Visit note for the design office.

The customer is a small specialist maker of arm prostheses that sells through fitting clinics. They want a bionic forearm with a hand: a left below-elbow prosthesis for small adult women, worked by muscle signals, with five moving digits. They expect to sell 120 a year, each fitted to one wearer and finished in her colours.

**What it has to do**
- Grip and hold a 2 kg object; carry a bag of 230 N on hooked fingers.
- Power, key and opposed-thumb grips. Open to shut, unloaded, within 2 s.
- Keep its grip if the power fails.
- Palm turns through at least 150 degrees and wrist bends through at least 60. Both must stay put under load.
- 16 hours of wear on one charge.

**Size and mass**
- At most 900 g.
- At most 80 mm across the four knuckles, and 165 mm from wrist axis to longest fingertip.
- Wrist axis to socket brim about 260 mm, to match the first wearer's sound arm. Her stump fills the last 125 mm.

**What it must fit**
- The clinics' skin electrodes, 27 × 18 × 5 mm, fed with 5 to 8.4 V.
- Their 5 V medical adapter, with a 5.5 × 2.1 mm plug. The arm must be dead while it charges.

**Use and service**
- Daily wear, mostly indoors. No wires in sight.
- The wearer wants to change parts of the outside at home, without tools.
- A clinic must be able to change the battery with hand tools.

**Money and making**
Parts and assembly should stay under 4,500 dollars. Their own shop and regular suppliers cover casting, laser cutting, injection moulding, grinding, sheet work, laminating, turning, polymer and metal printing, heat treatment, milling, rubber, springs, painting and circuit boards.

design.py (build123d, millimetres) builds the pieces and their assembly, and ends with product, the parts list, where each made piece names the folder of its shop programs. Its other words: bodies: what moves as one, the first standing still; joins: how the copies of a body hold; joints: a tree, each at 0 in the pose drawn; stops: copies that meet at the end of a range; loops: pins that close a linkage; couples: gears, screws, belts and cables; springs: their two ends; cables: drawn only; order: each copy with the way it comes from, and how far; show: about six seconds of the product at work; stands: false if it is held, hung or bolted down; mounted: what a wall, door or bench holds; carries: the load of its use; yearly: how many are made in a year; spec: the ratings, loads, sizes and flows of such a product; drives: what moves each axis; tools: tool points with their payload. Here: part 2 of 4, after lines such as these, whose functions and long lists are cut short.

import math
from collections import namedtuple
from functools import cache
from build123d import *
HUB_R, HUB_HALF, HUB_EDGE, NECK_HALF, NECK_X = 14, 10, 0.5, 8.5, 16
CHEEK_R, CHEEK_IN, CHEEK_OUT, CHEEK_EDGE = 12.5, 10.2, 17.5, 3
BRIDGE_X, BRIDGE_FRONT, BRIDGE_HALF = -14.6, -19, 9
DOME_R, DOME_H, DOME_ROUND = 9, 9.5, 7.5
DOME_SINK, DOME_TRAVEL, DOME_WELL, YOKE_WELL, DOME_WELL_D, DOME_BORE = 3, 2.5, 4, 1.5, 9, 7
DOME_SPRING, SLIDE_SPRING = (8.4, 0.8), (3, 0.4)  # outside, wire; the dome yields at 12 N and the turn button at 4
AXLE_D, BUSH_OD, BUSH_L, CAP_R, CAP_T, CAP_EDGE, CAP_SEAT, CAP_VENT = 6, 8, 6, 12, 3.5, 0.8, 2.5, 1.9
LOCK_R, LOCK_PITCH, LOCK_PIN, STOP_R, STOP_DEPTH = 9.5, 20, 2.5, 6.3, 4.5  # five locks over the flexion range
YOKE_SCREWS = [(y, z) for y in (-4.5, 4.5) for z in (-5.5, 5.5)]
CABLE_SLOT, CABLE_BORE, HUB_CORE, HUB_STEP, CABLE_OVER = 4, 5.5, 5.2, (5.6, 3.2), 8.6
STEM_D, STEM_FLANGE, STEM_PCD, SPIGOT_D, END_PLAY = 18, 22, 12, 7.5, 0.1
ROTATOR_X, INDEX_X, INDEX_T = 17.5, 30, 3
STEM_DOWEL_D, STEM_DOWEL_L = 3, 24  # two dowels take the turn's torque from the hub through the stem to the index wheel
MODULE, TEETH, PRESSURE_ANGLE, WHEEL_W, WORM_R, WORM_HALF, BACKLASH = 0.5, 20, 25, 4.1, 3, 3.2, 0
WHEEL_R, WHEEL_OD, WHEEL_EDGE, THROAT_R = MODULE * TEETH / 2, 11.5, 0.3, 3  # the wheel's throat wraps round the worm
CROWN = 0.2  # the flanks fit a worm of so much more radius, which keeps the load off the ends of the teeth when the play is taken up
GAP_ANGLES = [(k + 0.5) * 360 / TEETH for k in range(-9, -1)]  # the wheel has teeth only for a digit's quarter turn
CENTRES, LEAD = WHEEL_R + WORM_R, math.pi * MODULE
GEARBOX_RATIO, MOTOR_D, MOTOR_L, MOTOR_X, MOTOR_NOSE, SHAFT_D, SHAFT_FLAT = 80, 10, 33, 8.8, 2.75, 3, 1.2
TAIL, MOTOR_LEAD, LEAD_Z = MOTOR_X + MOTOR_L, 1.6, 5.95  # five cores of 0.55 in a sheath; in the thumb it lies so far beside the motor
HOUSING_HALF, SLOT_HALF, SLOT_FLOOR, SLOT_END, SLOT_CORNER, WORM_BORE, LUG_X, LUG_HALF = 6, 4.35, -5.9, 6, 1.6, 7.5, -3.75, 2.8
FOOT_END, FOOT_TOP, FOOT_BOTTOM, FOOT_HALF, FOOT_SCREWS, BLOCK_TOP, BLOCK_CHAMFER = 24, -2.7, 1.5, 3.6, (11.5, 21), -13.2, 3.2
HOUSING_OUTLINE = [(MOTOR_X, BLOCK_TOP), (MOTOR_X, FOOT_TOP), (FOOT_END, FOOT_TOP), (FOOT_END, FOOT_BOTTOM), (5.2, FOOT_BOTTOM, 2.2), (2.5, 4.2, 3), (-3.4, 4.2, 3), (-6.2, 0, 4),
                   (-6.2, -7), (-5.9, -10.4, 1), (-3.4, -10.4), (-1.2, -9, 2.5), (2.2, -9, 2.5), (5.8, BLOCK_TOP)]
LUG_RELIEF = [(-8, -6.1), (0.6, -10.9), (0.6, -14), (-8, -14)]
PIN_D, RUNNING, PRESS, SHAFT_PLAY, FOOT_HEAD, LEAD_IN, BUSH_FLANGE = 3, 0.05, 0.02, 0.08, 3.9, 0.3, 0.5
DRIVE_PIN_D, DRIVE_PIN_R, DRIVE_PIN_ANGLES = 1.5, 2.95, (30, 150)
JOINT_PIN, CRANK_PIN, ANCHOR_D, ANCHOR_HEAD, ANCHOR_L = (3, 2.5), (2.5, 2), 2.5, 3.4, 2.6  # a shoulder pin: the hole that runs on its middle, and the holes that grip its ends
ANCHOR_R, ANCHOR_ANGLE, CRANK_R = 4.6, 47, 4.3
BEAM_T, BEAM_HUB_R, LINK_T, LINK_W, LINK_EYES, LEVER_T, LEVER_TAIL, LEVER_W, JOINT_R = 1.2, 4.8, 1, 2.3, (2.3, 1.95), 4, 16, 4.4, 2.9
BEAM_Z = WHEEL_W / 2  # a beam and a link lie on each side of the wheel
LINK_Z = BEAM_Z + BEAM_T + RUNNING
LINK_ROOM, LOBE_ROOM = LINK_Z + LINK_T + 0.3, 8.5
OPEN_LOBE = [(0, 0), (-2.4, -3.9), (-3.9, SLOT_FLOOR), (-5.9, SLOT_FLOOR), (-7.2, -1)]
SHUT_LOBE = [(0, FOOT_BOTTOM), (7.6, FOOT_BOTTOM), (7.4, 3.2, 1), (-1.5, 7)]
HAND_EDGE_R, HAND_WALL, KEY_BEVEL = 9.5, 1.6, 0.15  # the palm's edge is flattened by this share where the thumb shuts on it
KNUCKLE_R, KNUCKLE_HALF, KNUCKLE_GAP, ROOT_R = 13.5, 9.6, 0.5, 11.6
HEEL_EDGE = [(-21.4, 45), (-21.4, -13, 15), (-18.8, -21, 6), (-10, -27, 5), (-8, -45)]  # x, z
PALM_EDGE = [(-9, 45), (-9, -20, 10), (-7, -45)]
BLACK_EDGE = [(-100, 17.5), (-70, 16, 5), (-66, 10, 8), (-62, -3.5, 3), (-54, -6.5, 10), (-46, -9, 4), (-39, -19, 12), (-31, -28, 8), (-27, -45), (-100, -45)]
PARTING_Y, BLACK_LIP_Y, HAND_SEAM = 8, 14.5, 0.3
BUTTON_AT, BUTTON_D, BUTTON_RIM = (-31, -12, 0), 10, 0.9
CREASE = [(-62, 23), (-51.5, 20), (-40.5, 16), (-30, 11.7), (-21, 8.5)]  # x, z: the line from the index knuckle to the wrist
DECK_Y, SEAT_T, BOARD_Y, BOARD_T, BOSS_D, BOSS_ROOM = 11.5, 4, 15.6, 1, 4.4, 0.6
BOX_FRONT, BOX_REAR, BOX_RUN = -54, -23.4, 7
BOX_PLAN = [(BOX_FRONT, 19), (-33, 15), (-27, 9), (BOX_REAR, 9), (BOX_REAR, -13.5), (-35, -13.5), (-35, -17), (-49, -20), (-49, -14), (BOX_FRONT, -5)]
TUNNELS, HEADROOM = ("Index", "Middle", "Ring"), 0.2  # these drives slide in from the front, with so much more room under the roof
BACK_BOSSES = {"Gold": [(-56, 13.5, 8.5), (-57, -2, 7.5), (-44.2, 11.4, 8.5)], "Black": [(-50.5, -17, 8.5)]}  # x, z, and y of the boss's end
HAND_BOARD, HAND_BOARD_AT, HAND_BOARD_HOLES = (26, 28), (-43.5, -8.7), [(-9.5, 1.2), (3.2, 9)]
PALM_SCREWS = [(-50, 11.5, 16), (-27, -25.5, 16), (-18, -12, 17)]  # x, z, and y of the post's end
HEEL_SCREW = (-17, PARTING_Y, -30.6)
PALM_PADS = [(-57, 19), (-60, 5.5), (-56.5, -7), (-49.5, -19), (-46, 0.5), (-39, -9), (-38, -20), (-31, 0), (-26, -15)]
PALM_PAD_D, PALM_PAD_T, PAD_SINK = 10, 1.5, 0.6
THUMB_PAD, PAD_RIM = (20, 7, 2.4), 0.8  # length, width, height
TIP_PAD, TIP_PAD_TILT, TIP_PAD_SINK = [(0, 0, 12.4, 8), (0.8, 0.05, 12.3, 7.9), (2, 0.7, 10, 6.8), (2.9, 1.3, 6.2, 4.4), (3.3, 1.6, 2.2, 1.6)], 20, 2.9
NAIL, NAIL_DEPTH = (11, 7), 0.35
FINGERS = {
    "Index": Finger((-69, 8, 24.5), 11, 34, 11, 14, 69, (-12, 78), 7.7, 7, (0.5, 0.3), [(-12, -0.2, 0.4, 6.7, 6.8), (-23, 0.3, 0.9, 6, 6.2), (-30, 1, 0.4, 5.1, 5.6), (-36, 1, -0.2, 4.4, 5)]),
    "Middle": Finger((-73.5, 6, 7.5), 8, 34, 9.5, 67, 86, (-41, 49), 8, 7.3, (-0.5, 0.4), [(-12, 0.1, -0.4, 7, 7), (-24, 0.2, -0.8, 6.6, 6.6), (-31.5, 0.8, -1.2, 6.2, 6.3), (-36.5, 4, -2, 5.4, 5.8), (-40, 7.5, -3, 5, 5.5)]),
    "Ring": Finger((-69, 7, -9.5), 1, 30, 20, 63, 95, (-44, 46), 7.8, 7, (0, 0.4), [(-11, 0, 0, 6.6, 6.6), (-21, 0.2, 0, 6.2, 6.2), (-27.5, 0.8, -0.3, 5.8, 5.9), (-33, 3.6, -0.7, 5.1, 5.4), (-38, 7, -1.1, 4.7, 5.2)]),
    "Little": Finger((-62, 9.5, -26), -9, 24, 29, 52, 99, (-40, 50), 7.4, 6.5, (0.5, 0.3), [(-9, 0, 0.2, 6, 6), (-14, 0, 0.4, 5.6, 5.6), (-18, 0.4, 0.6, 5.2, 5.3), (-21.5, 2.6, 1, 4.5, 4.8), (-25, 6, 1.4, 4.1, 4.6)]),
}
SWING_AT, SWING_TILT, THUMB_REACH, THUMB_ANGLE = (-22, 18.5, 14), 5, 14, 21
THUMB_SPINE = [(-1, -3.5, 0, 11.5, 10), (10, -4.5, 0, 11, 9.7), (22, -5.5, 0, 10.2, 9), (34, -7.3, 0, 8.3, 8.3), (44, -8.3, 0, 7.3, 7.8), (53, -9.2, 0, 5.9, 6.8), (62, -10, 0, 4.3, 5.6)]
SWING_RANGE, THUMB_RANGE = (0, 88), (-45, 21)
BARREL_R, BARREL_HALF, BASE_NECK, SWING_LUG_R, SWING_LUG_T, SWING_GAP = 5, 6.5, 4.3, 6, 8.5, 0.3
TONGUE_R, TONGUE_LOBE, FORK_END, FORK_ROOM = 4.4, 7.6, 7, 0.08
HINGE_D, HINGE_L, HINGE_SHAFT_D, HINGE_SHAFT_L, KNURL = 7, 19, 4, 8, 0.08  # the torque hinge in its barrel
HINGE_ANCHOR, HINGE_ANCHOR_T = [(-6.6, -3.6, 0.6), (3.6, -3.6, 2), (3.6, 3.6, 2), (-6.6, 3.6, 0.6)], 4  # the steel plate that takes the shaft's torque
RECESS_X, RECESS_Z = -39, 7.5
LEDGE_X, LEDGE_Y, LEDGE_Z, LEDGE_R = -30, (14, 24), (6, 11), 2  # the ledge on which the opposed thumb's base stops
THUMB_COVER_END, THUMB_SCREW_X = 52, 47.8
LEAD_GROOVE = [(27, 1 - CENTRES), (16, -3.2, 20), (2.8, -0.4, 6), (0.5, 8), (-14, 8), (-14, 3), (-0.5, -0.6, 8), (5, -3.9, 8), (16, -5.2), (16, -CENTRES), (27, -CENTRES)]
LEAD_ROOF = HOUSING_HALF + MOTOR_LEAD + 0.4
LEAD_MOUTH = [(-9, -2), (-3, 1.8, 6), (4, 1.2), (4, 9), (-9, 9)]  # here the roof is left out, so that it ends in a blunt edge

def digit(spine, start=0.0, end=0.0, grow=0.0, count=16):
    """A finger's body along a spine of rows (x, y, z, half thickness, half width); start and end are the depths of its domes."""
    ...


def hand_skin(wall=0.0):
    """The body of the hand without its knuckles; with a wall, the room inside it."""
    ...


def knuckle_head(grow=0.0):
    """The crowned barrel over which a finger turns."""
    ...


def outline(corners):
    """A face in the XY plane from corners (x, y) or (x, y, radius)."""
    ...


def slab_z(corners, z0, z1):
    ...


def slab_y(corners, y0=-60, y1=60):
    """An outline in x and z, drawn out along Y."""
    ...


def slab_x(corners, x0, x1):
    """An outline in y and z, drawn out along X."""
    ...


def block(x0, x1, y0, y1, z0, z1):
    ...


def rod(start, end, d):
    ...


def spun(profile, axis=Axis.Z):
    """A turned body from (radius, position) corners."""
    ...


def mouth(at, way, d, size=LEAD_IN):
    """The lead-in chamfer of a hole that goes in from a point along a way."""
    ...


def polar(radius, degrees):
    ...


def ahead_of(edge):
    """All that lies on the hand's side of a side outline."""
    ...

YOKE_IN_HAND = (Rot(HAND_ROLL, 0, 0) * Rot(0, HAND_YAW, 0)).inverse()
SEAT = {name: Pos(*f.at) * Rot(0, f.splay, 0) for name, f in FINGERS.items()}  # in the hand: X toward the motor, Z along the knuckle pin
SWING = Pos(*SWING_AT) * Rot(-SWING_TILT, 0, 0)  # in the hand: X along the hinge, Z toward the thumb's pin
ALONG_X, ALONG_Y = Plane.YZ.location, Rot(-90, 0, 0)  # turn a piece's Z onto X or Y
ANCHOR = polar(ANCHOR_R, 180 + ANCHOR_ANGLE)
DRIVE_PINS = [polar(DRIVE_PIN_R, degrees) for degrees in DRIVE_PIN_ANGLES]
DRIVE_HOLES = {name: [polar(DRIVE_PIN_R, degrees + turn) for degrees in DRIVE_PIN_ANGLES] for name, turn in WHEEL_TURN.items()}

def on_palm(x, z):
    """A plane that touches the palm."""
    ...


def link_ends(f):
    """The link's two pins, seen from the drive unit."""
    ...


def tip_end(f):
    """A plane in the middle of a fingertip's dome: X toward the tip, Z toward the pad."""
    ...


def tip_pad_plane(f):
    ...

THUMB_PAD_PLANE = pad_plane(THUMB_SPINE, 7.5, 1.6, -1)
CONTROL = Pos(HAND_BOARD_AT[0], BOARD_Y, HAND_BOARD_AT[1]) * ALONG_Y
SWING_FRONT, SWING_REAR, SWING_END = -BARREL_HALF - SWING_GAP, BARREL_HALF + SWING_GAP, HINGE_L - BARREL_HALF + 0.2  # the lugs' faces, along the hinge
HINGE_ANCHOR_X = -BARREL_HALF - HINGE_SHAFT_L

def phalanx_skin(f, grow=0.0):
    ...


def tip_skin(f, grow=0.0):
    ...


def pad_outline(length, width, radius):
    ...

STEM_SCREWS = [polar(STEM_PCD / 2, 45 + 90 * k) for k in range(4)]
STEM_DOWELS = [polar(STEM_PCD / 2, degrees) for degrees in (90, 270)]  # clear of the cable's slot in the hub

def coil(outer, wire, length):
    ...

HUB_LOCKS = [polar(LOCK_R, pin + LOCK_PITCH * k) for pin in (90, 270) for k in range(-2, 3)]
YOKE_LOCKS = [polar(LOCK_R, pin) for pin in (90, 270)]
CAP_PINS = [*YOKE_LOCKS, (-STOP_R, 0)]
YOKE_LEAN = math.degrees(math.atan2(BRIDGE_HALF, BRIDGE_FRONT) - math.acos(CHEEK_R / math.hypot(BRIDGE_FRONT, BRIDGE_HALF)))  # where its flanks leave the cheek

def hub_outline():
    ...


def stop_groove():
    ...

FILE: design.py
def make_wrist_hub():
    core = HUB_CORE + CABLE_SLOT / 2
    with BuildPart() as part:
        extrude(hub_outline(), HUB_HALF, both=True)
        chamfer(part.edges().group_by(Axis.Z)[0] + part.edges().group_by(Axis.Z)[-1], HUB_EDGE)
        Hole(BUSH_OD / 2)
        add([mouth((0, 0, way * HUB_HALF), (0, 0, -way), BUSH_OD) for way in (1, -1)], mode=Mode.SUBTRACT)
        with Locations(*[(*at, HUB_HALF) for at in HUB_LOCKS]):
            CounterSinkHole((LOCK_PIN + RUNNING) / 2, (LOCK_PIN + RUNNING) / 2 + LEAD_IN, 3.5, 90)
        with BuildSketch(Plane.XY.offset(HUB_HALF)):
            add(stop_groove())
        extrude(amount=-STOP_DEPTH, mode=Mode.SUBTRACT)
        # the cable comes up the neck and passes the axle in a slot on the palm side
        with BuildSketch(Plane.XZ.offset(-HUB_CORE)):
            SlotCenterToCenter(2 * core, CABLE_SLOT)
        extrude(amount=-HUB_R, mode=Mode.SUBTRACT)
        with BuildSketch(Plane.XZ.offset(-HUB_STEP[1])):
            with Locations((HUB_STEP[0] + 1, 0)):
                SlotCenterToCenter(2, CABLE_SLOT)
        extrude(amount=-HUB_R, mode=Mode.SUBTRACT)
        with BuildSketch(Plane.XZ.offset(1.5)):
            with Locations((core + 1.5, 0)):
                SlotCenterToCenter(3, CABLE_SLOT)
            with Locations((-core - 5, 0)):
                SlotCenterToCenter(10, CABLE_SLOT)
        extrude(amount=-HUB_R - 2, mode=Mode.SUBTRACT)
        add([rod((NECK_X, 0, 0), (core + 1, 0, 0), CABLE_BORE), rod((NECK_X, 0, 0), (NECK_X - 1.5, 0, 0), SPIGOT_D)], mode=Mode.SUBTRACT)
        add([rod((NECK_X, y, z), (NECK_X - 7, y, z), 2.5) for y, z in STEM_SCREWS], mode=Mode.SUBTRACT)
        add([rod((NECK_X, y, z), (INDEX_X + INDEX_T - STEM_DOWEL_L - 0.2, y, z), STEM_DOWEL_D) for y, z in STEM_DOWELS], mode=Mode.SUBTRACT)
    return part.part


def yoke_outline(grow=0.0):
    with BuildSketch(mode=Mode.PRIVATE) as plan:
        Circle(CHEEK_R + grow)
        add(outline([polar(CHEEK_R + grow, YOKE_LEAN), (BRIDGE_FRONT - grow, BRIDGE_HALF + grow), (BRIDGE_FRONT - grow, -BRIDGE_HALF - grow), polar(CHEEK_R + grow, -YOKE_LEAN)]))
    return plan.face()


DOME_SEAT = DOME_SINK + YOKE_WELL - CHEEK_OUT  # the spring's seat in the yoke


def make_wrist_yoke():
    with BuildPart() as part:
        extrude(yoke_outline(), CHEEK_OUT, both=True)
        fillet(part.edges().group_by(Axis.Z)[0].filter_by(lambda e: e.center().X > BRIDGE_FRONT + 1), CHEEK_EDGE)
        add(block(BRIDGE_X, 20, -20, 20, -CHEEK_IN, CHEEK_IN), mode=Mode.SUBTRACT)
        Hole(AXLE_D / 2)
        with Locations(Pos(0, 0, -CHEEK_OUT) * Rot(180, 0, 0)):
            CounterBoreHole(DOME_WELL_D / 2, DOME_R + 0.2, DOME_SINK, DOME_SINK + YOKE_WELL)
        add([mouth((0, 0, DOME_SEAT), (0, 0, 1), AXLE_D), *(mouth((*at, CHEEK_OUT), (0, 0, -1), LOCK_PIN + RUNNING) for at in YOKE_LOCKS)], mode=Mode.SUBTRACT)
        add([rod((*at, 0), (*at, CHEEK_OUT), LOCK_PIN + RUNNING) for at in YOKE_LOCKS], mode=Mode.SUBTRACT)
        add(rod((-STOP_R, 0, 0), (-STOP_R, 0, CHEEK_OUT), LOCK_PIN + 0.2), mode=Mode.SUBTRACT)
        with Locations(*[Pos(BRIDGE_X, y, z) * ALONG_X for y, z in YOKE_SCREWS]):
            CounterSinkHole(1.6, 3.36, 6, 90)
    return part.part


DOME_FOOT = -CHEEK_OUT + DOME_SINK - DOME_TRAVEL  # the dome's rim
AXLE_END, AXLE_TOP = DOME_FOOT - DOME_BORE, CHEEK_OUT + 0.8
AXLE_L, AXLE_R = AXLE_TOP - AXLE_END, AXLE_D / 2 - 0.02


def make_wrist_axle():
    """Origin at the dome's end."""
    with BuildPart() as part:
        Cylinder(AXLE_R, AXLE_L, align=(Align.CENTER, Align.CENTER, Align.MIN))
        chamfer(part.edges().filter_by(GeomType.CIRCLE), 0.4)
        with Locations((0, 0, AXLE_L)):
            Hole(1.5, 7.5)
    return part.part


def make_dome_button():
    """Origin in the plane of its rim."""
    with BuildPart() as part:
        Cylinder(DOME_R, DOME_H, align=(Align.CENTER, Align.CENTER, Align.MIN))
        fillet(part.edges().sort_by(Axis.Z)[-1], DOME_ROUND)
        with Locations(Rot(180, 0, 0)):
            CounterBoreHole(AXLE_D / 2, DOME_WELL_D / 2, DOME_WELL, DOME_BORE)
    return part.part


def make_dome_spring():
    return coil(*DOME_SPRING, DOME_TRAVEL + DOME_WELL + YOKE_WELL)


def make_lock_cap():
    # carries the two lock pins and the stop pin; origin on the yoke's cheek
    with BuildPart() as part:
        Cylinder(CAP_R, CAP_T, align=(Align.CENTER, Align.CENTER, Align.MIN))
        chamfer(part.edges().sort_by(Axis.Z)[-1], CAP_EDGE)
        with Locations(Rot(180, 0, 0)):
            Hole(AXLE_D / 2, AXLE_TOP - CHEEK_OUT)
        with Locations((0, 0, CAP_T)):
            CounterSinkHole(1.6, 3.36, 6, 90)
        with Locations(*[Pos(at) * Rot(180, 0, 0) for at in CAP_PINS]):  # the pins are pressed to a shoulder
            CounterBoreHole(CAP_VENT / 2, (LOCK_PIN - PRESS) / 2, CAP_SEAT)
        add([mouth((*at, 0), (0, 0, 1), LOCK_PIN - PRESS) for at in CAP_PINS], mode=Mode.SUBTRACT)
    return part.part


# ======================================================================== Drive unit
HOUSING_TOP, SLOT_LEAD_IN = max(corner[1] for corner in HOUSING_OUTLINE), 0.4


def along_motor(x0, x1, d):
    return rod((x0, -CENTRES, 0), (x1, -CENTRES, 0), d)


def make_knuckle_housing():
    top, wide = BLOCK_TOP, HOUSING_HALF
    with BuildPart() as part:
        extrude(outline(HOUSING_OUTLINE), HOUSING_HALF, both=True)
        add([slab_z(LUG_RELIEF, *z) for z in ((LUG_HALF, 7), (-7, -LUG_HALF))], mode=Mode.SUBTRACT)
        for way in (1, -1):
            add(slab_x([(top - 1, way * (wide - BLOCK_CHAMFER - 1)), (top - 1, way * (wide + 1)), (top + BLOCK_CHAMFER + 1, way * (wide + 1))], 1, 10), mode=Mode.SUBTRACT)
            add(slab_y([(MOTOR_X, way * 9), (MOTOR_X, way * FOOT_HALF, 2), (30, way * FOOT_HALF), (30, way * 9)], FOOT_TOP, 5), mode=Mode.SUBTRACT)
        add(slab_y([(-10, -SLOT_HALF), (SLOT_END, -SLOT_HALF, SLOT_CORNER), (SLOT_END, SLOT_HALF, SLOT_CORNER), (-10, SLOT_HALF)], SLOT_FLOOR, 6), mode=Mode.SUBTRACT)
        add([along_motor(LUG_X, MOTOR_X, WORM_BORE), along_motor(MOTOR_X - 3.4, MOTOR_X, 8), along_motor(-8, 0, 3)], mode=Mode.SUBTRACT)  # M8 x 0.5 for the gearmotor
        Hole((PIN_D - PRESS) / 2)
        with Locations(ANCHOR):
            Hole(ANCHOR_D / 2)
        for way in (1, -1):  # lead-ins of the pins and of the slot; the anchor pins stop on their heads
            add([mouth((0, 0, way * wide), (0, 0, -way), PIN_D - PRESS), mouth((*ANCHOR, way * wide), (0, 0, -way), ANCHOR_D, (ANCHOR_HEAD - ANCHOR_D) / 2)], mode=Mode.SUBTRACT)
            add(slab_x([(HOUSING_TOP + y, way * (SLOT_HALF + z)) for y, z in ((-SLOT_LEAD_IN - 1, -1), (1, SLOT_LEAD_IN + 1), (1, -1))], -5, 3), mode=Mode.SUBTRACT)
        add([rod((x, FOOT_TOP, 0), (x, FOOT_BOTTOM, 0), 2) for x in FOOT_SCREWS], mode=Mode.SUBTRACT)
    return part.part


WORM_ROOT, WORM_TIP = WORM_R - 1.25 * MODULE, WORM_R + MODULE
WORM_GROOVE, WORM_EDGE = 0.27, 1.2  # width at the root; the chamfer that blunts the ends of the thread


def d_section(d, flat):
    """A round with a flat."""
    half = math.sqrt(d * d / 4 - flat * flat)
    return Face(Wire([Edge.make_three_point_arc((flat, half), (-d / 2, 0), (flat, -half)), Edge.make_line((flat, -half), (flat, half))]))


def make_worm():
    over = WORM_TIP + 0.2
    gape = WORM_GROOVE / 2 + (over - WORM_ROOT) * math.tan(math.radians(PRESSURE_ANGLE))
    section = outline([(WORM_ROOT, -WORM_GROOVE / 2), (over, -gape), (over, gape), (WORM_ROOT, WORM_GROOVE / 2)]).moved(Rot(90, 0, 0))
    turn = Solid.sweep(section, Wire([Edge.make_helix(LEAD, LEAD, WORM_R)]), is_frenet=True)
    with BuildPart() as part:
        Cylinder(WORM_TIP, 2 * WORM_HALF, rotation=(0, 0, 100))
        chamfer(part.edges().filter_by(GeomType.CIRCLE), WORM_EDGE)
        for k in range(-3, 3):
            add(turn.moved(Pos(0, 0, k * LEAD)), mode=Mode.SUBTRACT)
        extrude(d_section(SHAFT_D + SHAFT_PLAY, SHAFT_FLAT + SHAFT_PLAY / 2), WORM_HALF, both=True, mode=Mode.SUBTRACT)
    return part.part


def wheel_flank(height, z, side):
    """The point of the wheel's flank that the thread touches so high over its pitch line, so far from the wheel's middle plane."""
    radius, taper, rise = WORM_R + CROWN + height, math.tan(math.radians(PRESSURE_ANGLE)), LEAD / math.tau
    y = math.sqrt(radius ** 2 - z ** 2)
    depth = y - WORM_R - CROWN
    thread = side * ((LEAD / 2 + BACKLASH) / 2 - height * taper) + rise * math.atan2(z, y)
    touch = depth / (side * taper * y / radius + rise * z / radius ** 2)
    return Vector(WHEEL_R - depth, touch, z).rotate(Axis.Z, math.degrees((thread - touch) / WHEEL_R))

def tooth_gap(z):
    """A section of the gap between two teeth: both flanks from outside the rim, and a round root that clears the worm's tip."""
    pitch, steps = WORM_R + CROWN, list(range(6))
    start = math.hypot(WHEEL_R + pitch - WHEEL_OD / 2, z) - pitch
    left, right = ([wheel_flank(start + (MODULE - start) * k / steps[-1], z, side) for k in steps] for side in (1, -1))
    foot = (left[-1] + right[-1]) / 2 - Vector(0, 0, z)
    root = WHEEL_R + pitch - math.sqrt((pitch + 1.25 * MODULE) ** 2 - z ** 2)
    sag = foot.normalized() * (root - foot.length) * 4 / 3
    return Wire([Edge.make_spline(left, parameters=steps), Edge.make_bezier(left[-1], left[-1] + sag, right[-1] + sag, right[-1]),
                 Edge.make_spline(right[::-1], parameters=steps), Edge.make_line(right[0], left[0])])


def make_worm_wheel():
    """Single-enveloping: each tooth bears on the worm along a line across its face."""
    gap = Solid.make_loft([tooth_gap((WHEEL_W / 2 + 0.1) * k / 4) for k in range(-4, 5)])
    with BuildPart() as part:
        with BuildSketch(Plane.XZ.rotated((0, 0, GAP_ANGLES[0]))) as blank:
            Rectangle(WHEEL_OD / 2, WHEEL_W, align=(Align.MIN, Align.CENTER))
            chamfer(blank.vertices().group_by(Axis.X)[-1], WHEEL_EDGE)
            with Locations((WHEEL_R + MODULE + THROAT_R, 0)):
                Circle(THROAT_R, mode=Mode.SUBTRACT)
        revolve()
        add([gap.rotate(Axis.Z, degrees) for degrees in GAP_ANGLES], mode=Mode.SUBTRACT)
        Hole((PIN_D + RUNNING) / 2)
        with Locations(*DRIVE_PINS):
            Hole(DRIVE_PIN_D / 2)
    return part.part


def shoulder_profile(holes, shoulders, cheek):
    """Half the section of a pin that runs in one hole, and holds two cheeks apart by its shoulders."""
    middle, end, edge = (holes[0] - RUNNING) / 2, (holes[1] + PRESS) / 2, 0.15
    half = [(middle, shoulders), (end, shoulders), (end, shoulders + cheek - edge), (end - edge, shoulders + cheek)]
    return [(r, -z) for r, z in half[::-1]] + half


JOINT_PROFILE, CRANK_PROFILE = shoulder_profile(JOINT_PIN, BEAM_Z, BEAM_T), shoulder_profile(CRANK_PIN, LINK_Z, LINK_T)
ANCHOR_PROFILE = [(ANCHOR_D / 2 - 0.14, -ANCHOR_L), ((ANCHOR_D + PRESS) / 2, 0.15 - ANCHOR_L), ((ANCHOR_D + PRESS) / 2, (ANCHOR_D + PRESS - ANCHOR_HEAD) / 2),
                  (ANCHOR_HEAD / 2 - 0.1, -0.1), (ANCHOR_HEAD / 2 - 0.1, 0)]


def pin(profile):
    with BuildPart() as part:
        with BuildSketch(Plane.XZ):
            add(outline([(0, profile[0][1]), *profile, (0, profile[-1][1])]))
        revolve()
    return part.part


def make_joint_pin():
    return pin(JOINT_PROFILE)


def make_crank_pin():
    return pin(CRANK_PROFILE)


def make_anchor_pin():
    """Origin on the face of its countersunk head."""
    return pin(ANCHOR_PROFILE)


# ======================================================================== Fingers; origin on the knuckle pin or the middle pin, the finger along -X
def beam_outline(bone):
    """Its palm side is cut away behind the middle joint, where the crank pin lies in a fist."""
    return [(-3, -1.7), (-10, -1.7, 8), (-16, -2.8, 8), (-bone, -2.8), (-bone, 0.3), (6 - bone, 0.3, 3), (11 - bone, 3.7, 8), (-1, 3.7)]


def beam(name):
    f = FINGERS[name]
    with BuildPart() as part:
        with BuildSketch():
            Circle(BEAM_HUB_R)
            add(outline(beam_outline(f.bone)))
            add([outline(lobe).rotate(Axis.Z, f.flex + end) for lobe, end in zip((OPEN_LOBE, SHUT_LOBE), f.travel)])
            Circle(PIN_D / 2 + RUNNING / 2, mode=Mode.SUBTRACT)
            with Locations((-f.bone, 0)):
                Circle(JOINT_R)
                Circle(JOINT_PIN[1] / 2, mode=Mode.SUBTRACT)
            with Locations(*DRIVE_HOLES[name]):
                Circle(DRIVE_PIN_D / 2, mode=Mode.SUBTRACT)
        extrude(amount=BEAM_T)
    return part.part


def make_index_beam():
    return beam("Index")


def make_long_beam():
    return beam("Middle")


def make_ring_beam():
    return beam("Ring")


def make_little_beam():
    return beam("Little")


LINK_HOLES = (ANCHOR_D + RUNNING, CRANK_PIN[1])


def link_length(name):
    start, end = link_ends(FINGERS[name])
    return (end - start).length


def link(name):
    """Along +X from its pin in the housing; it bows round the knuckle pin."""
    length, (near, far) = link_length(name), FINGERS[name].bow
    line = [(0, 0), (4, near), (length - 4, -far), (length, 0)]
    with BuildPart() as part:
        with BuildSketch():
            add(outline([(x, y - LINK_W / 2) for x, y in line] + [(x, y + LINK_W / 2) for x, y in line[::-1]]))
            for x, eye, hole in zip((0, length), LINK_EYES, LINK_HOLES):
                with Locations((x, 0)):
                    Circle(eye)
                    Circle(hole / 2, mode=Mode.SUBTRACT)
        extrude(amount=LINK_T)
    return part.part


def make_index_link():
    return link("Index")


def make_middle_link():
    return link("Middle")


def make_ring_link():
    return link("Ring")


def make_little_link():
    return link("Little")


def crank_pin(name):
    return polar(CRANK_R, 180 - FINGERS[name].crank + FINGERS[name].bend)


def lever(name):
    """The bone of a fingertip."""
    with BuildPart() as part:
        with BuildSketch():
            with Locations((-(LEVER_TAIL - LEVER_W / 2) / 2, 0)):
                SlotCenterToCenter(LEVER_TAIL - LEVER_W / 2, LEVER_W)
            Circle(JOINT_R)
            with Locations(crank_pin(name)):
                Circle(LEVER_W / 2)
            Circle(JOINT_PIN[0] / 2, mode=Mode.SUBTRACT)
            with Locations(crank_pin(name)):
                Circle(CRANK_PIN[0] / 2, mode=Mode.SUBTRACT)
        extrude(amount=LEVER_T)
    return part.part


def make_index_lever():
    return lever("Index")


def make_middle_lever():
    return lever("Middle")


def make_ring_lever():
    return lever("Ring")


def make_little_lever():
    return lever("Little")


def bend_at(f, knuckle):
    start, end = link_ends(f)
    reach = Vector(polar(f.bone, 180 - f.flex - knuckle)) - start
    corner = math.acos((reach.length ** 2 + CRANK_R ** 2 - (end - start).length ** 2) / (2 * reach.length * CRANK_R))
    crank = 180 - math.degrees(corner) + math.degrees(math.atan2(reach.Y, -reach.X)) - f.flex - knuckle
    return f.bend + crank - f.crank


def crease(f):
    """Half the angle left between the two segments in a fist."""
    return (180 - bend_at(f, f.travel[1])) / 2 - 0.5


def phalanx(name):
    # the channel-shaped shell of a first segment
    f = FINGERS[name]
    joint, lip = -f.bone, bend_at(f, f.travel[0]) - 1
    wedge = polar(20, crease(f) - 4)
    with BuildPart() as part:
        add(phalanx_skin(f))
        if name == "Index":  # the seam along its side
            add(slab_z([(0, -2.3), (joint, 1.2), (joint, 1.7), (0, -1.8)], -10, 0).cut(phalanx_skin(f, -0.4)), mode=Mode.SUBTRACT)
        add([knuckle_head(KNUCKLE_GAP), rod((0, 0, -12), (0, 0, 12), 2 * ROOT_R)], mode=Mode.SUBTRACT)
        add(slab_z([(joint, 0), (joint + wedge[0], wedge[1]), (joint, 20)], -10, 10).cut(Solid.make_sphere(f.ball - 0.25).moved(Pos(joint, 0, 0) * Rot(0, 0, 200))), mode=Mode.SUBTRACT)
        for way in (1, -1):  # the slots of beams and links; the web between them is bonded to the beams
            add(slab_z([(0, -1.85), (-10, -1.85), (-14.5, -2.95), (joint, -2.95), (joint, 12), (0, 12)], *sorted((way * (BEAM_Z - 0.1), way * (LINK_Z + 0.05)))), mode=Mode.SUBTRACT)
            add(slab_z([(0, -7.5), (joint + 6, -1.5), (joint + 6, 12), (0, 12)], *sorted((way * (LINK_Z - 0.3), way * LINK_ROOM))), mode=Mode.SUBTRACT)
        # room for the lever and the links' eyes
        add(slab_z([(joint - 3.5, -3.5, 3), (joint + 3.2, -3.5, 2), (joint + 7, -1), (joint + 7, 2), (joint + 13, 12), (joint - 10, 12), (joint - 10, 1), (joint - 3.5, 1)],
                   -LINK_ROOM, LINK_ROOM), mode=Mode.SUBTRACT)
        add(Pos(joint, 0, 0) * Rot(0, 0, -lip) * block(-12, 0, -LEVER_W / 2 - 0.1, 8, -2.25, 2.25), mode=Mode.SUBTRACT)
    return part.part


def make_index_phalanx():
    return phalanx("Index")


def make_middle_phalanx():
    return phalanx("Middle")


def make_ring_phalanx():
    return phalanx("Ring")


def make_little_phalanx():
    return phalanx("Little")


def pad_recess(plane, size):
    return plane.location * slab_z(pad_outline(size[0] + 0.2, size[1] + 0.2, size[1] / 2 - 0.1), 0, 4)


def fingertip(name):
    f = FINGERS[name]
    wedge = polar(30, 180 - crease(f) - 2)
    with BuildPart() as part:
        add(tip_skin(f))
        if name == "Index":
            add(slab_z([(0, 1.2), (-45, 1.9), (-45, 2.4), (0, 1.7)], -10, 0).cut(tip_skin(f, -0.4)), mode=Mode.SUBTRACT)
        add([block(-4, 5, -12, 12, -12, 12), slab_z([(0, 0), wedge, (0, 30)], -12, 12)], mode=Mode.SUBTRACT)
        add(Solid.make_sphere(f.ball + 0.45), mode=Mode.SUBTRACT)
        add(rod((*crank_pin(name), -LINK_ROOM), (*crank_pin(name), LINK_ROOM), LEVER_W + 0.5), mode=Mode.SUBTRACT)
        add([rod((-5.2, 4.2, way * (LINK_Z - 0.3)), (-5.2, 4.2, way * (LINK_ROOM - 0.05)), 4) for way in (1, -1)], mode=Mode.SUBTRACT)  # the links lie here in a fist
        add(slab_z([(0, -LEVER_W / 2 - 0.1), (-LEVER_TAIL - 0.05, -LEVER_W / 2 - 0.1, 2.2), (-LEVER_TAIL - 0.05, LEVER_W / 2 + 0.1, 2.2), (0, LEVER_W / 2 + 0.1)], -LEVER_T / 2 - 0.1, LEVER_T / 2 + 0.1), mode=Mode.SUBTRACT)
        with BuildSketch(tip_pad_plane(f)):
            Ellipse(TIP_PAD[0][2] / 2 + 0.1, TIP_PAD[0][3] / 2 + 0.1)
        extrude(amount=6, mode=Mode.SUBTRACT)
        with BuildSketch(tip_end(f), mode=Mode.PRIVATE) as nail:
            with Locations((-1.5, 0)):
                SlotOverall(*NAIL)
        add((tip_end(f).location * Solid.extrude(nail.sketch_local.face(), (0, 0, -9))).cut(tip_skin(f, -NAIL_DEPTH)), mode=Mode.SUBTRACT)
    return part.part


def make_index_fingertip():
    return fingertip("Index")


def make_middle_fingertip():
    return fingertip("Middle")


def make_ring_fingertip():
    return fingertip("Ring")


def make_little_fingertip():
    return fingertip("Little")


def pad(length, width, height):
    with BuildPart() as part:
        extrude(outline(pad_outline(length, width, width / 2 - 0.2)), height)
        fillet(part.edges().group_by(Axis.Z)[-1], height - PAD_RIM)
    return part.part


def make_finger_pad():
    with BuildPart() as part:
        for height, shift, length, width in TIP_PAD:
            with BuildSketch(Plane.XY.offset(height)):
                with Locations((shift, 0)):
                    Ellipse(length / 2, width / 2)
        loft()
    return part.part


def make_thumb_pad():
    return pad(*THUMB_PAD)


def make_palm_pad():
    with BuildPart() as part:
        with BuildSketch():
            Circle(PALM_PAD_D / 2)
        extrude(amount=PALM_PAD_T)
    return part.part


# ======================================================================== Thumb
def base_outline():
    """The thumb's base seen along its hinge, in y and z: the neck, and the two tongues that take the wheel between them."""
    side = [(THUMB_REACH, BASE_NECK), (-TONGUE_R, BASE_NECK), (-TONGUE_R, BEAM_Z + FORK_ROOM), (FORK_END, BEAM_Z + FORK_ROOM, 1.65)]
    return side + [(y, -z, *r) for y, z, *r in side[::-1]]


def tongue_outline():
    """Its lobe lies on the floor of the housing's slot when the thumb is open."""
    lobe = [tuple(Vector(x, y).rotate(Axis.Z, THUMB_RANGE[0] - THUMB_ANGLE))[:2] for x, y in ((-4.9, SLOT_FLOOR), (-3.9, SLOT_FLOOR))]
    return [(-BARREL_HALF, THUMB_REACH + 6), (-BARREL_HALF, 4.6, 2.2), *lobe, (-TONGUE_R, 0, 2.2), (-TONGUE_R + 1.4, -TONGUE_R, 3), (TONGUE_R, -TONGUE_R, TONGUE_R), (TONGUE_R, 2.5, 3),
            (BARREL_HALF, 5.2), (BARREL_HALF, THUMB_REACH + 6)]


THUMB_PINS = DRIVE_HOLES["Thumb"]


def make_thumb_base():
    """Origin on the thumb's pin."""
    with BuildPart() as part:
        add(slab_x(base_outline(), -TONGUE_LOBE, BARREL_HALF))
        add(rod((-BARREL_HALF, THUMB_REACH, 0), (BARREL_HALF, THUMB_REACH, 0), 2 * BARREL_R))
        add(slab_z(tongue_outline(), -8, 8), mode=Mode.INTERSECT)
        add(rod((-10, THUMB_REACH, 0), (10, THUMB_REACH, 0), HINGE_D - PRESS), mode=Mode.SUBTRACT)
        add(mouth((-BARREL_HALF, THUMB_REACH, 0), (1, 0, 0), HINGE_D - PRESS), mode=Mode.SUBTRACT)
        Hole((PIN_D + RUNNING) / 2)
        with Locations(*THUMB_PINS):
            Hole(DRIVE_PIN_D / 2)
        add(mouth((0, 0, BASE_NECK), (0, 0, -1), PIN_D + RUNNING), mode=Mode.SUBTRACT)
    return part.part


def make_hinge_anchor():
    """Origin on the hinge."""
    with BuildPart() as part:
        extrude(outline(HINGE_ANCHOR), HINGE_ANCHOR_T)
        with Locations((0, 0, HINGE_ANCHOR_T)):
            CounterSinkHole((HINGE_SHAFT_D - KNURL) / 2, HINGE_SHAFT_D / 2 + LEAD_IN, counter_sink_angle=90)
    return part.part


@cache
def unit_room():
    """What a shell leaves free round a drive unit; open toward the palm."""
    wide = HOUSING_HALF + 0.3
    crown = [(12.25, 2), (11.7, 3.4), (10, 4.4), (10, wide)]
    profile = [(r, -z) for r, z in crown[::-1]] + crown
    rear = [(-13.5, -3), (-13.5, 3), (-10.2, wide), (1, wide), (1, -wide), (-10.2, -wide)]
    with BuildPart(mode=Mode.PRIVATE) as room:
        revolve(outline([(0, -wide), *profile, (0, wide)]).moved(Rot(90, 0, 0)), Axis.Z)
        add(block(-6.6, 20, -20, 0, -20, 20), mode=Mode.INTERSECT)
        add([block(-6.6, 5, -6, 30, -wide, wide), slab_x([(0, -wide), *((-r, z) for r, z in profile), (0, wide)], 0, 5),
             slab_x(rear, 1, MOTOR_X + 0.4) & slab_z([(1.5, 0), (1.5, -8.9), (5.5, -13.6), (10, -13.6), (10, 0)], -9, 9), block(4.6, MOTOR_X + 0.4, -1, FOOT_BOTTOM + 0.3, -wide, wide)])
    return room.solid()


def countersink(x, y, z):
    """The hole of an M2 screw to ISO 10642 that comes from the palm side."""
    return Pos(x, y, z) * ALONG_Y * spun([(0, -6), (1.15, -6), (1.15, -1.09), (2.3, 0.06), (2.3, 4), (0, 4)])


def motor_room(d=MOTOR_D + 0.6, past=0.6):
    return along_motor(MOTOR_X, MOTOR_X + MOTOR_L + past, d)


@cache
def thumb_blank():
    """The whole thumb, hollowed for its drive unit and cut back where it turns about its base."""
    reach, low, high = THUMB_REACH - SWING_LUG_R - 0.4, 90 + THUMB_ANGLE - THUMB_RANGE[1], 90 + THUMB_ANGLE - THUMB_RANGE[0]
    corner = lambda degrees, run: tuple(Vector(polar(reach, degrees)) + Vector(polar(run, degrees + 90)))[:2]
    with BuildPart(mode=Mode.PRIVATE) as part:
        add(digit(THUMB_SPINE, start=12.5, end=5))
        add(slab_z([corner(low, -30), (*polar(reach / math.cos(math.radians(high - low) / 2), (low + high) / 2), reach), corner(high, 30), (-40, 30), (30, 30)], -15, 15), mode=Mode.SUBTRACT)
        add([unit_room(), motor_room()], mode=Mode.SUBTRACT)
        add(block(-20, 0, -4, 30, -HOUSING_HALF - 0.3, HOUSING_HALF + 0.3), mode=Mode.SUBTRACT)
        add(block(MOTOR_X, FOOT_END + 0.2, -CENTRES, FOOT_BOTTOM, -FOOT_HALF - 0.1, FOOT_HALF + 0.1).fuse(block(MOTOR_X, MOTOR_X + 2.4, -CENTRES, FOOT_BOTTOM, -6.3, 6.3)), mode=Mode.SUBTRACT)
        add(block(4.6, MOTOR_X + 0.4, 0, 30, -HOUSING_HALF - 0.3, HOUSING_HALF + 0.3), mode=Mode.SUBTRACT)
        add(rod((0, 0, -LINK_ROOM), (0, 0, LINK_ROOM), 2 * TONGUE_LOBE + 0.8), mode=Mode.SUBTRACT)
        # the motor lead's way: round the tail, back along the seam, and out over the knuckle pin
        add([slab_y([(TAIL, -1.2), (TAIL + 3, -1.2), (TAIL + 3, LEAD_Z + 0.95, 3.2), (16, LEAD_Z + 0.95), (16, 0), (TAIL, 0)], -CENTRES - 1, 1 - CENTRES),
             slab_z(LEAD_GROOVE, 0, 10) & slab_y([(-15, 2), (28, 2), (28, LEAD_Z + 0.95), (12, LEAD_ROOF), (-15, LEAD_ROOF)])], mode=Mode.SUBTRACT)
        add(slab_z(LEAD_GROOVE, 0, 10) & slab_z(LEAD_MOUTH, HOUSING_HALF, 11), mode=Mode.SUBTRACT)
    return part.solid()


def thumb_cover_zone(grow):
    return slab_z([(-20, -30), (THUMB_COVER_END + grow, -30), (THUMB_COVER_END + grow, -CENTRES + grow), (-20, -CENTRES + grow)], -15, 15).fuse(
        block(-20, -6.5, -12, 0, -HOUSING_HALF - grow - 0.1, HOUSING_HALF + grow + 0.1))


THUMB_PEGS = [(12, 7.4), (12, -7.4)]


def make_thumb_body():
    with BuildPart() as part:
        add(thumb_blank())
        add([thumb_cover_zone(0.25), block(-20, 1.5, -12, 0, -HOUSING_HALF - 0.3, HOUSING_HALF + 0.3)], mode=Mode.SUBTRACT)
        add([block(MOTOR_X, FOOT_SCREWS[0], FOOT_HEAD + 0.2, 12, -1.8, 1.8), *(countersink(x, FOOT_HEAD, 0) for x in FOOT_SCREWS)], mode=Mode.SUBTRACT)
        add([rod((THUMB_SCREW_X, -9, 0), (THUMB_SCREW_X, 5, 0), 2.4), rod((THUMB_SCREW_X, -6, 0), (THUMB_SCREW_X, 5, 0), 4.5)], mode=Mode.SUBTRACT)
        add([rod((x, -9, z), (x, -CENTRES + 2.4, z), 1.9) for x, z in THUMB_PEGS], mode=Mode.SUBTRACT)
        add(pad_recess(THUMB_PAD_PLANE, THUMB_PAD), mode=Mode.SUBTRACT)
        seam = [(THUMB_COVER_END, -CENTRES), (70, -CENTRES - 3), (70, -CENTRES - 2.6), (THUMB_COVER_END, 0.4 - CENTRES)]  # the cover's seam runs on over the tip
        add(slab_z(seam, -10, 10).cut(digit(THUMB_SPINE, start=12.5, end=5, grow=-0.4)), mode=Mode.SUBTRACT)
    return part.part


def make_thumb_cover():
    with BuildPart() as part:
        add(thumb_blank())
        add(thumb_cover_zone(0), mode=Mode.INTERSECT)
        add([rod((x, -9, z), (x, -CENTRES + 2, z), 1.5) for x, z in THUMB_PEGS])
        add(rod((THUMB_SCREW_X, -9, 0), (THUMB_SCREW_X, -CENTRES + 0.25, 0), 5.8))
        add(rod((THUMB_SCREW_X, -7, 0), (THUMB_SCREW_X, -13.4, 0), 1.7), mode=Mode.SUBTRACT)
    return part.part


# ======================================================================== Palm
def swing_lugs(grow=0.0):
    """The block that carries the thumb's hinge."""
    r = SWING_LUG_R + grow
    return SWING * slab_x([(-14, -r), (r, -r, r - 0.5), (r, r, r - 0.5), (-14, r)], SWING_FRONT - SWING_LUG_T - grow, SWING_END + grow)


def buttress(grow=0.0):
    """Ties the rear lug to the wrist seat."""
    return block(-25.5 - grow, -11 + grow, 9, 17.8 + grow, 1 - grow, 10)


def swing_stop(grow=0.0, foot=LEDGE_Y[0]):
    """The ledge from lug to lug; the thumb's lead passes under it."""
    top, outer, inner = LEDGE_Y[1] + grow, LEDGE_Z[0] - grow, LEDGE_Z[1]
    return slab_x([(foot, outer), (top, outer, LEDGE_R), (top, inner), (foot, inner)], LEDGE_X - grow, SWING_AT[0] + SWING_END + 2 * grow)


def cradle(name, grow=0.0):
    return SEAT[name] * block(7 - 8 * grow, FOOT_END + 2, -1, FOOT_BOTTOM + SEAT_T + grow, -5.2 - grow, 5.2 + grow)


def yoke_room(grow):
    return YOKE_IN_HAND * Solid.extrude(yoke_outline(grow).moved(Pos(0, 0, -CHEEK_OUT - grow)), (0, 0, 2 * (CHEEK_OUT + grow)))

def make_palm_chassis():
    # cradles for the four finger drives, posts for board and shells, the thumb's lugs, and the seat of the wrist yoke
    swept = [(-BASE_NECK, 0), (-BASE_NECK, 12), (12, 12), tuple(Vector(polar(12, 90 - SWING_RANGE[1])) + Vector(polar(BASE_NECK, -SWING_RANGE[1])))[:2], polar(BASE_NECK, -SWING_RANGE[1])]
    with BuildPart() as part:
        add(slab_y([(-58, 24), (-44, 23), (-34, 19), (-21, 18), (-21, -27), (-38, -27.5), (-52, -27.5), (-58, -14), (-61, 0)], 1.5, DECK_Y))
        add([cradle(name) for name in FINGERS])
        add(slab_y(BOX_PLAN) & slab_z([(BOX_FRONT, 2), (BOX_FRONT + BOX_RUN, -12), (0, -12), (0, 2)], -30, 30))
        add(YOKE_IN_HAND * block(BRIDGE_FRONT - 6.5, BRIDGE_FRONT + 1.5, -8.2, 11, -10, 10))
        add([rod((x, 9, z), (x, end, z), 5.5) for x, z, end in PALM_SCREWS] + [block(-22, -16, 8.5, 11.5, -14.7, -9.3)])
        add([CONTROL * rod((u, v, 0), (u, v, -5), 4.6) for u, v in HAND_BOARD_HOLES] + [CONTROL * block(-2.5, 11, -HAND_BOARD[1] / 2, 1.3 - HAND_BOARD[1] / 2, -5, 0)])
        add(slab_y([(-22, -22), (-22, -31), (-14, -31), (-14, -25.5), (-17, -22)], PARTING_Y - 2.6, PARTING_Y + 2.6))
        add(hand_skin(HAND_WALL + 0.25), mode=Mode.INTERSECT)
        add(block(RECESS_X - 2, 0, PARTING_Y - 0.6, 30, RECESS_Z - 2, 40), mode=Mode.SUBTRACT)
        add([swing_lugs(), buttress(), swing_stop(), cradle("Middle"), cradle("Ring")])
        add([SWING * slab_x(swept, SWING_FRONT, SWING_REAR), SWING * rod((SWING_FRONT, 0, 0), (SWING_REAR, 0, 0), 2 * BARREL_R + 0.6)], mode=Mode.SUBTRACT)
        add([SWING * rod((0, 0, 0), (20, 0, 0), HINGE_D + 0.2), SWING * rod((0, 0, 0), (SWING_FRONT - SWING_LUG_T, 0, 0), HINGE_SHAFT_D + 0.1)], mode=Mode.SUBTRACT)
        add(SWING * slab_x([(y + math.copysign(0.1, y), z + math.copysign(0.1, z), r) for y, z, r in HINGE_ANCHOR], SWING_FRONT - SWING_LUG_T, HINGE_ANCHOR_X + HINGE_ANCHOR_T), mode=Mode.SUBTRACT)
        add(YOKE_IN_HAND * block(BRIDGE_FRONT, 5, -BRIDGE_HALF - 1, BRIDGE_HALF + 0.2, -CHEEK_OUT - 0.3, CHEEK_OUT + 0.3), mode=Mode.SUBTRACT)
        add([yoke_room(0.3) & (YOKE_IN_HAND * block(BRIDGE_FRONT, 20, -20, 20, -20, 20)), YOKE_IN_HAND * rod((0, 0, 0), (0, 0, 26), 2 * CAP_R + 0.8),
             YOKE_IN_HAND * rod((0, 0, -CHEEK_IN), (0, 0, CHEEK_IN), 2 * HUB_R + 0.8), rod(BUTTON_AT, Vector(BUTTON_AT) + Vector(0, 4.3, 0), BUTTON_D + 3)], mode=Mode.SUBTRACT)
        add([YOKE_IN_HAND * rod((BRIDGE_FRONT, y, z), (BRIDGE_FRONT - 9, y, z), 3.2) for y, z in YOKE_SCREWS], mode=Mode.SUBTRACT)
        add([YOKE_IN_HAND * rod((BRIDGE_FRONT, y, z), (BRIDGE_FRONT - 5, y, z), 4) for y, z in YOKE_SCREWS], mode=Mode.SUBTRACT)
        for name in FINGERS:
            add([SEAT[name] * s for s in (block(-10, MOTOR_X + 2.3, -20, FOOT_BOTTOM, -6.3, 6.3), block(-10, LOBE_ROOM - 0.3, -20, 20, -6.3, 6.3),
                                          block(0, FOOT_END + 0.2, -CENTRES, FOOT_BOTTOM, -FOOT_HALF - 0.15, FOOT_HALF + 0.15), motor_room())], mode=Mode.SUBTRACT)
            way_in = Pos(0, -HEADROOM, 0) * motor_room() if name in TUNNELS else block(MOTOR_X, TAIL + 0.6, -30, -CENTRES, -5.3, 5.3)
            add(SEAT[name] * way_in, mode=Mode.SUBTRACT)
            add([SEAT[name] * countersink(x, FOOT_HEAD, 0) for x in FOOT_SCREWS], mode=Mode.SUBTRACT)
        add([SEAT["Little"] * block(MOTOR_X, end, -30, top, -9, 0) for end, top in ((FOOT_END + 0.2, -0.5), (TAIL - 1, -4.3))], mode=Mode.SUBTRACT)
        # the leads' ways
        add([SEAT["Middle"] * s for s in (motor_room(past=2), block(TAIL - 5.5, TAIL + 2, -30, -CENTRES, -2.6, 2.6))], mode=Mode.SUBTRACT)
        add([SEAT[name] * block(TAIL - 1, TAIL + 2.8, -CENTRES - 3, 8, -1.6, 1.6) for name in ("Ring", "Little")], mode=Mode.SUBTRACT)
        flare = slab_y([(-6.2, -8), (-3.6, -8), (-3.6, -5, 10), (2.5, 8), (-6.2, 8)])
        add(SWING * (slab_x([(-BASE_NECK + 0.5, 7.5), (-LEAD_ROOF, 7.5), (-LEAD_ROOF, -1.6), (-10, -7), (-BASE_NECK + 0.5, -7)], SWING_FRONT, SWING_REAR) & flare), mode=Mode.SUBTRACT)
        add([block(-31.8, -27, -10, 12, -3, 6), block(-32.6, -27, -3.5, 4.5, -2.5, 14), block(-30, -25.7, 8, 12, 2, 8)], mode=Mode.SUBTRACT)
        for x, z, end in BACK_BOSSES["Gold"] + BACK_BOSSES["Black"]:
            add([rod((x, -20, z), (x, end, z), BOSS_D + BOSS_ROOM), rod((x, 0, z), (x, 16, z), 2.4), rod((x, end + 1.8, z), (x, 16, z), 4.5)], mode=Mode.SUBTRACT)
        # windows where a hole runs close beside a drive
        x, z, _ = BACK_BOSSES["Gold"][-1]
        add(rod((x, -1.2, z - 5), (x, -1.2, z + 6), BOSS_D + 1), mode=Mode.SUBTRACT)
        add([SEAT["Little"] * s for s in (block(10, 14.6, -CENTRES, -4.3, 0, 6.3), block(22, 23.4, -0.2, FOOT_BOTTOM, 0, 4.8))], mode=Mode.SUBTRACT)
        add([rod((x, end, z), (x, end - 4.8, z), 3) for x, z, end in PALM_SCREWS], mode=Mode.SUBTRACT)
        add([CONTROL * rod((u, v, 1), (u, v, -6.2), 1.7) for u, v in HAND_BOARD_HOLES], mode=Mode.SUBTRACT)
        add(rod(HEEL_SCREW, Vector(HEEL_SCREW) + Vector(0, 0, 7.5), 1.7), mode=Mode.SUBTRACT)
    return part.part


@cache
def hand_shell():
    """The whole shell of the hand with its four knuckles, before it is parted; open where the drives and the wrist pass."""
    inside = lambda edge: ahead_of([(x - HAND_WALL, *rest) for x, *rest in edge])
    split = lambda back, palm: (back & block(-130, 20, -30, PARTING_Y, -50, 50)).fuse(palm & block(-130, 20, PARTING_Y, 40, -50, 50))
    recess = lambda grow: block(RECESS_X - grow, 10, PARTING_Y - 0.4, 40, RECESS_Z - grow, 50)
    with BuildPart(mode=Mode.PRIVATE) as room:
        add(hand_skin(HAND_WALL))
        add(split(inside(HEEL_EDGE), inside(PALM_EDGE)), mode=Mode.INTERSECT)
        add(recess(HAND_WALL) & block(-60, 20, DECK_Y + 0.3, 40, -50, 50), mode=Mode.SUBTRACT)
    with BuildPart(mode=Mode.PRIVATE) as part:
        add(hand_skin())
        add(split(ahead_of(HEEL_EDGE), ahead_of(PALM_EDGE)), mode=Mode.INTERSECT)
        for name in FINGERS:
            add(SEAT[name] * (knuckle_head() & slab_z([(-20, -20), (20, -20), (20, 7.5), (-8, 7.5, 4), (-20, 1)], -20, 20)))
        add(room.part, mode=Mode.SUBTRACT)
        for name, f in FINGERS.items():
            top = 180 - f.flex - f.travel[0] + 15  # the slot of beams and links ends here
            add([SEAT[name] * unit_room(), SEAT[name] * motor_room(),
                 SEAT[name] * slab_z([(0, 0), polar(9, top + 20), polar(11.5, top + 2), polar(20, top + 1), (-20, 20), (0, 20)], -LINK_ROOM, LINK_ROOM),
                 SEAT[name] * rod((0, 0, -LINK_ROOM), (0, 0, LINK_ROOM), 2 * LOBE_ROOM),
                 SEAT[name] * block(4.6, 16, -CENTRES, PARTING_Y - f.at[1] + 0.2, -5.5, 5.5), SEAT[name] * block(4.6, MOTOR_X + 0.4, 0, 4.5, -6.3, 6.3)], mode=Mode.SUBTRACT)
        add([recess(0), swing_lugs(0.3), buttress(0.3), swing_stop(0.3, PARTING_Y), cradle("Middle", 0.3), cradle("Ring", 0.3)], mode=Mode.SUBTRACT)
        add([block(-26.5, 20, -9.6, 12.2, -11, 9), block(-26.5, 20, -7.6, 12.2, -12, 12.5), block(-23.4, 20, 1.2, 12.2, 12, 18.4), yoke_room(0.6),
             slab_y([(-21.2, 19.5), (-21.2, -12.5), (-18.8, -19.5), (20, -19.5), (20, 19.5)], -14, 12.2)], mode=Mode.SUBTRACT)
        add(YOKE_IN_HAND * spun([(0, -45), (12.5, -45), (12.5, -22), (14.8, -10), (14.8, 12), (0, 12)]), mode=Mode.SUBTRACT)
        add([rod(Vector(HEEL_SCREW) - Vector(0, 0, 5), HEEL_SCREW, 4.5), rod(HEEL_SCREW, Vector(HEEL_SCREW) + Vector(0, 0, 4), 2.4)], mode=Mode.SUBTRACT)
    return part.part


def black_zone(grow):
    """The back behind the three black fingers, with a lip round the edge of the hand."""
    plan = Face(outline(BLACK_EDGE).outer_wire().offset_2d(grow)).moved(Pos(0, -30, 0) * Rot(90, 0, 0))
    return Solid.extrude(plan, (0, 60, 0)) & slab_x([(-30, 45), (PARTING_Y + grow, 45), (PARTING_Y + grow, -28 + grow), (BLACK_LIP_Y + grow, -28 + grow), (BLACK_LIP_Y + grow, -50), (-30, -50)], -120, 0)


def knuckle_zone(names, grow):
    """The knuckles belong to the two back shells."""
    return [SEAT[name] * block(-25, 4.7 + grow, -3, 25, (-13 if name == "Little" else -9.2) - grow, (13 if name == "Index" else 9.2) + grow) for name in names]


def back_bosses(part_name):
    motors = [SEAT[name] * block(MOTOR_X, 30, -CENTRES - 3, 10, -5.2, 5.2) for name in FINGERS]
    return [(rod((x, -20, z), (x, end, z), BOSS_D) & hand_skin(HAND_WALL / 2)).cut(*motors) for x, z, end in BACK_BOSSES[part_name]]


def black_side(grow):
    """All that lies on the little finger's side of the gap between index and middle knuckle."""
    return slab_y([(-100, -45), (-50, -45), (-50, 16 + grow), (-70, 16 + grow), (-100, 17.5 + grow)], 0, 31)


def pilot_holes(part_name):
    return [rod((x, end - 5.5, z), (x, end, z), 1.7) for x, z, end in BACK_BOSSES[part_name]]


def make_knuckle_shell():
    with BuildPart() as zone:
        add(knuckle_zone(("Middle", "Ring", "Little"), 0))
        add(black_side(-HAND_SEAM / 2), mode=Mode.INTERSECT)
        add(black_zone(-HAND_SEAM / 2))
    with BuildPart() as part:
        add(hand_shell())
        add(zone.part, mode=Mode.INTERSECT)
        add([SEAT[name] * block(4.6, MOTOR_X + 0.4, 0, 30, -6.3, 6.3) for name in FINGERS], mode=Mode.SUBTRACT)
        add(back_bosses("Black"))
        add(pilot_holes("Black"), mode=Mode.SUBTRACT)
    return part.part


def crease_line():
    """A shallow round groove in the gold back, which fades out at the knuckle."""
    hits = [min((p for p, _ in hand_skin().find_intersection_points(Axis((x, 0, z), (0, 1, 0)))), key=lambda p: p.Y) for x, z in CREASE]
    path = Edge.make_spline([p - Vector(0, 0.65 if k else 1.3, 0) for k, p in enumerate(hits)])
    return Solid.sweep(Face(Wire.make_circle(1.1, Plane(path @ 0, x_dir=(path % 0).cross(Vector(0, 1, 0)).cross(path % 0) * -1, z_dir=path % 0))), Wire([path]))


def key_bevel():
    """Room on the index knuckle for the thumb, as it shuts on the finger's side."""
    return SEAT["Index"] * slab_x([(1.9, 11), (6.4, 7.2), (6.4, 5.8), (9, 5.8), (9, 11)], -20, 12)


def make_back_shell():
    x, y, z = BUTTON_AT
    with BuildPart() as zone:
        add(knuckle_zone(("Index",), 0))
        add(black_side(HAND_SEAM / 2), mode=Mode.SUBTRACT)
        add(block(-130, 20, -30, PARTING_Y - HAND_SEAM / 2, -50, 50))
        add([black_zone(HAND_SEAM / 2), *(s & black_side(HAND_SEAM / 2) for s in knuckle_zone(("Middle", "Ring"), HAND_SEAM))], mode=Mode.SUBTRACT)
        add([block(-70, -55, -4.5, 9, -6, 12.5), block(-24, 0, -3.6, 9, -25.8, -10), SEAT["Middle"] * block(-20, 1, -9, 9, 0, KNUCKLE_HALF + HAND_SEAM)], mode=Mode.SUBTRACT)
    with BuildPart() as part:
        add(hand_shell())
        add(zone.part, mode=Mode.INTERSECT)
        add([crease_line(), key_bevel()], mode=Mode.SUBTRACT)
        add([*back_bosses("Gold"), rod((x, y + 1, z), (x, y + 4, z), BUTTON_D + 2.4), Pos(BUTTON_AT) * ALONG_Y * Solid.make_cone(BUTTON_D / 2 + 0.45, BUTTON_D / 2 + BUTTON_RIM + 0.6, 1.5, Plane.XY.offset(-0.45))])
        add([*pilot_holes("Gold"), rod((x, y - 3, z), (x, y + 3, z), BUTTON_D + 0.1), rod((x, y, z), (x, y + 5, z), 5)], mode=Mode.SUBTRACT)
    return part.part


def palm_screw_y(x, z):
    return on_palm(x, z).origin.Y - 0.9


def make_palm_shell():
    with BuildPart() as part:
        add(hand_shell())
        add(block(-130, 20, PARTING_Y + HAND_SEAM / 2, 40, -50, 50), mode=Mode.INTERSECT)
        add([black_zone(HAND_SEAM / 2), *knuckle_zone(FINGERS, HAND_SEAM), key_bevel()], mode=Mode.SUBTRACT)
        add([SEAT[name] * block(4, MOTOR_X + 0.5, -5, 4.6, -7.6, 0) for name in ("Index", "Middle", "Ring")], mode=Mode.SUBTRACT)
        add([rod((x, end, z), (x, 30, z), 5.5) & hand_skin(HAND_WALL / 2) for x, z, end in PALM_SCREWS])
        add([countersink(x, palm_screw_y(x, z), z) for x, z, _ in PALM_SCREWS], mode=Mode.SUBTRACT)
        add([on_palm(x, z).location * rod((0, 0, -PAD_SINK), (0, 0, 2), PALM_PAD_D + 0.2) for x, z in PALM_PADS], mode=Mode.SUBTRACT)
        add(YOKE_IN_HAND * block(-14, 0, 8, 15, -2.5, 2.5), mode=Mode.SUBTRACT)  # the wrist cable's way
    return part.part


# ======================================================================== Bought parts
def turned(profile, key=0.0, top=0.0):
    """A round part from (radius, height) corners; with a key, it has a hexagon socket in its top."""
    with BuildPart() as part:
        revolve(outline(profile).moved(Rot(90, 0, 0)), Axis.Z)
        if key:
            with BuildSketch(Plane.XY.offset(top)):
                RegularPolygon(key / 2, 6, major_radius=False)
            extrude(amount=-0.6 * key, mode=Mode.SUBTRACT)
    return part.part


def shank(d, length):
    return [(0, -length), (0.38 * d, -length), (d / 2, 0.12 * d - length)]


def cap_screw(d, length):
    """ISO 4762"""
    head = {2: 3.8, 2.5: 4.5}[d] / 2
    return turned([*shank(d, length), (d / 2, 0), (head, 0), (head, 0.9 * d), (head - 0.1 * d, d), (0, d)], d - 0.5, d)


def sunk_screw(d, length):
    """ISO 10642"""
    return turned([*shank(d, length), (d / 2, -0.62 * d), (1.12 * d, 0), (0, 0)], {2: 1.3, 3: 2}[d])


def button_screw(length):
    """ISO 7380, M2.5"""
    return turned([*shank(2.5, length), (1.25, 0), (2.35, 0), (2.35, 0.4), (1.7, 1.1), (0.95, 1.4), (0, 1.4)], 1.5, 1.4)


def tapping_screw(length):
    return turned([(0, -length), (0.2, -length), (1.1, 1.8 - length), (1.1, 0), (2.1, 0), (2.1, 1.1), (1.4, 1.8), (0, 1.8)], 1.5, 1.8)


def hinge_case():
    # origin at the shaft's end of the case; the knurls are not drawn
    r, bore = HINGE_D / 2, HINGE_SHAFT_D / 2 + 0.02
    return turned([(0, 10.1), (bore, 10.1), (bore, 0), (r - 0.3, 0), (r, 0.5), (r, HINGE_L - 0.3), (r - 0.3, HINGE_L), (0, HINGE_L)])


def dowel(d, length):
    """ISO 8734, hardened"""
    return turned([(0, 0), (0.4 * d, 0), (d / 2, 0.1 * d), (d / 2, length - 0.1 * d), (0.4 * d, length), (0, length)])


def ring(bore, outside, z0, z1):
    return turned([(bore / 2, z0), (outside / 2, z0), (outside / 2, z1), (bore / 2, z1)])
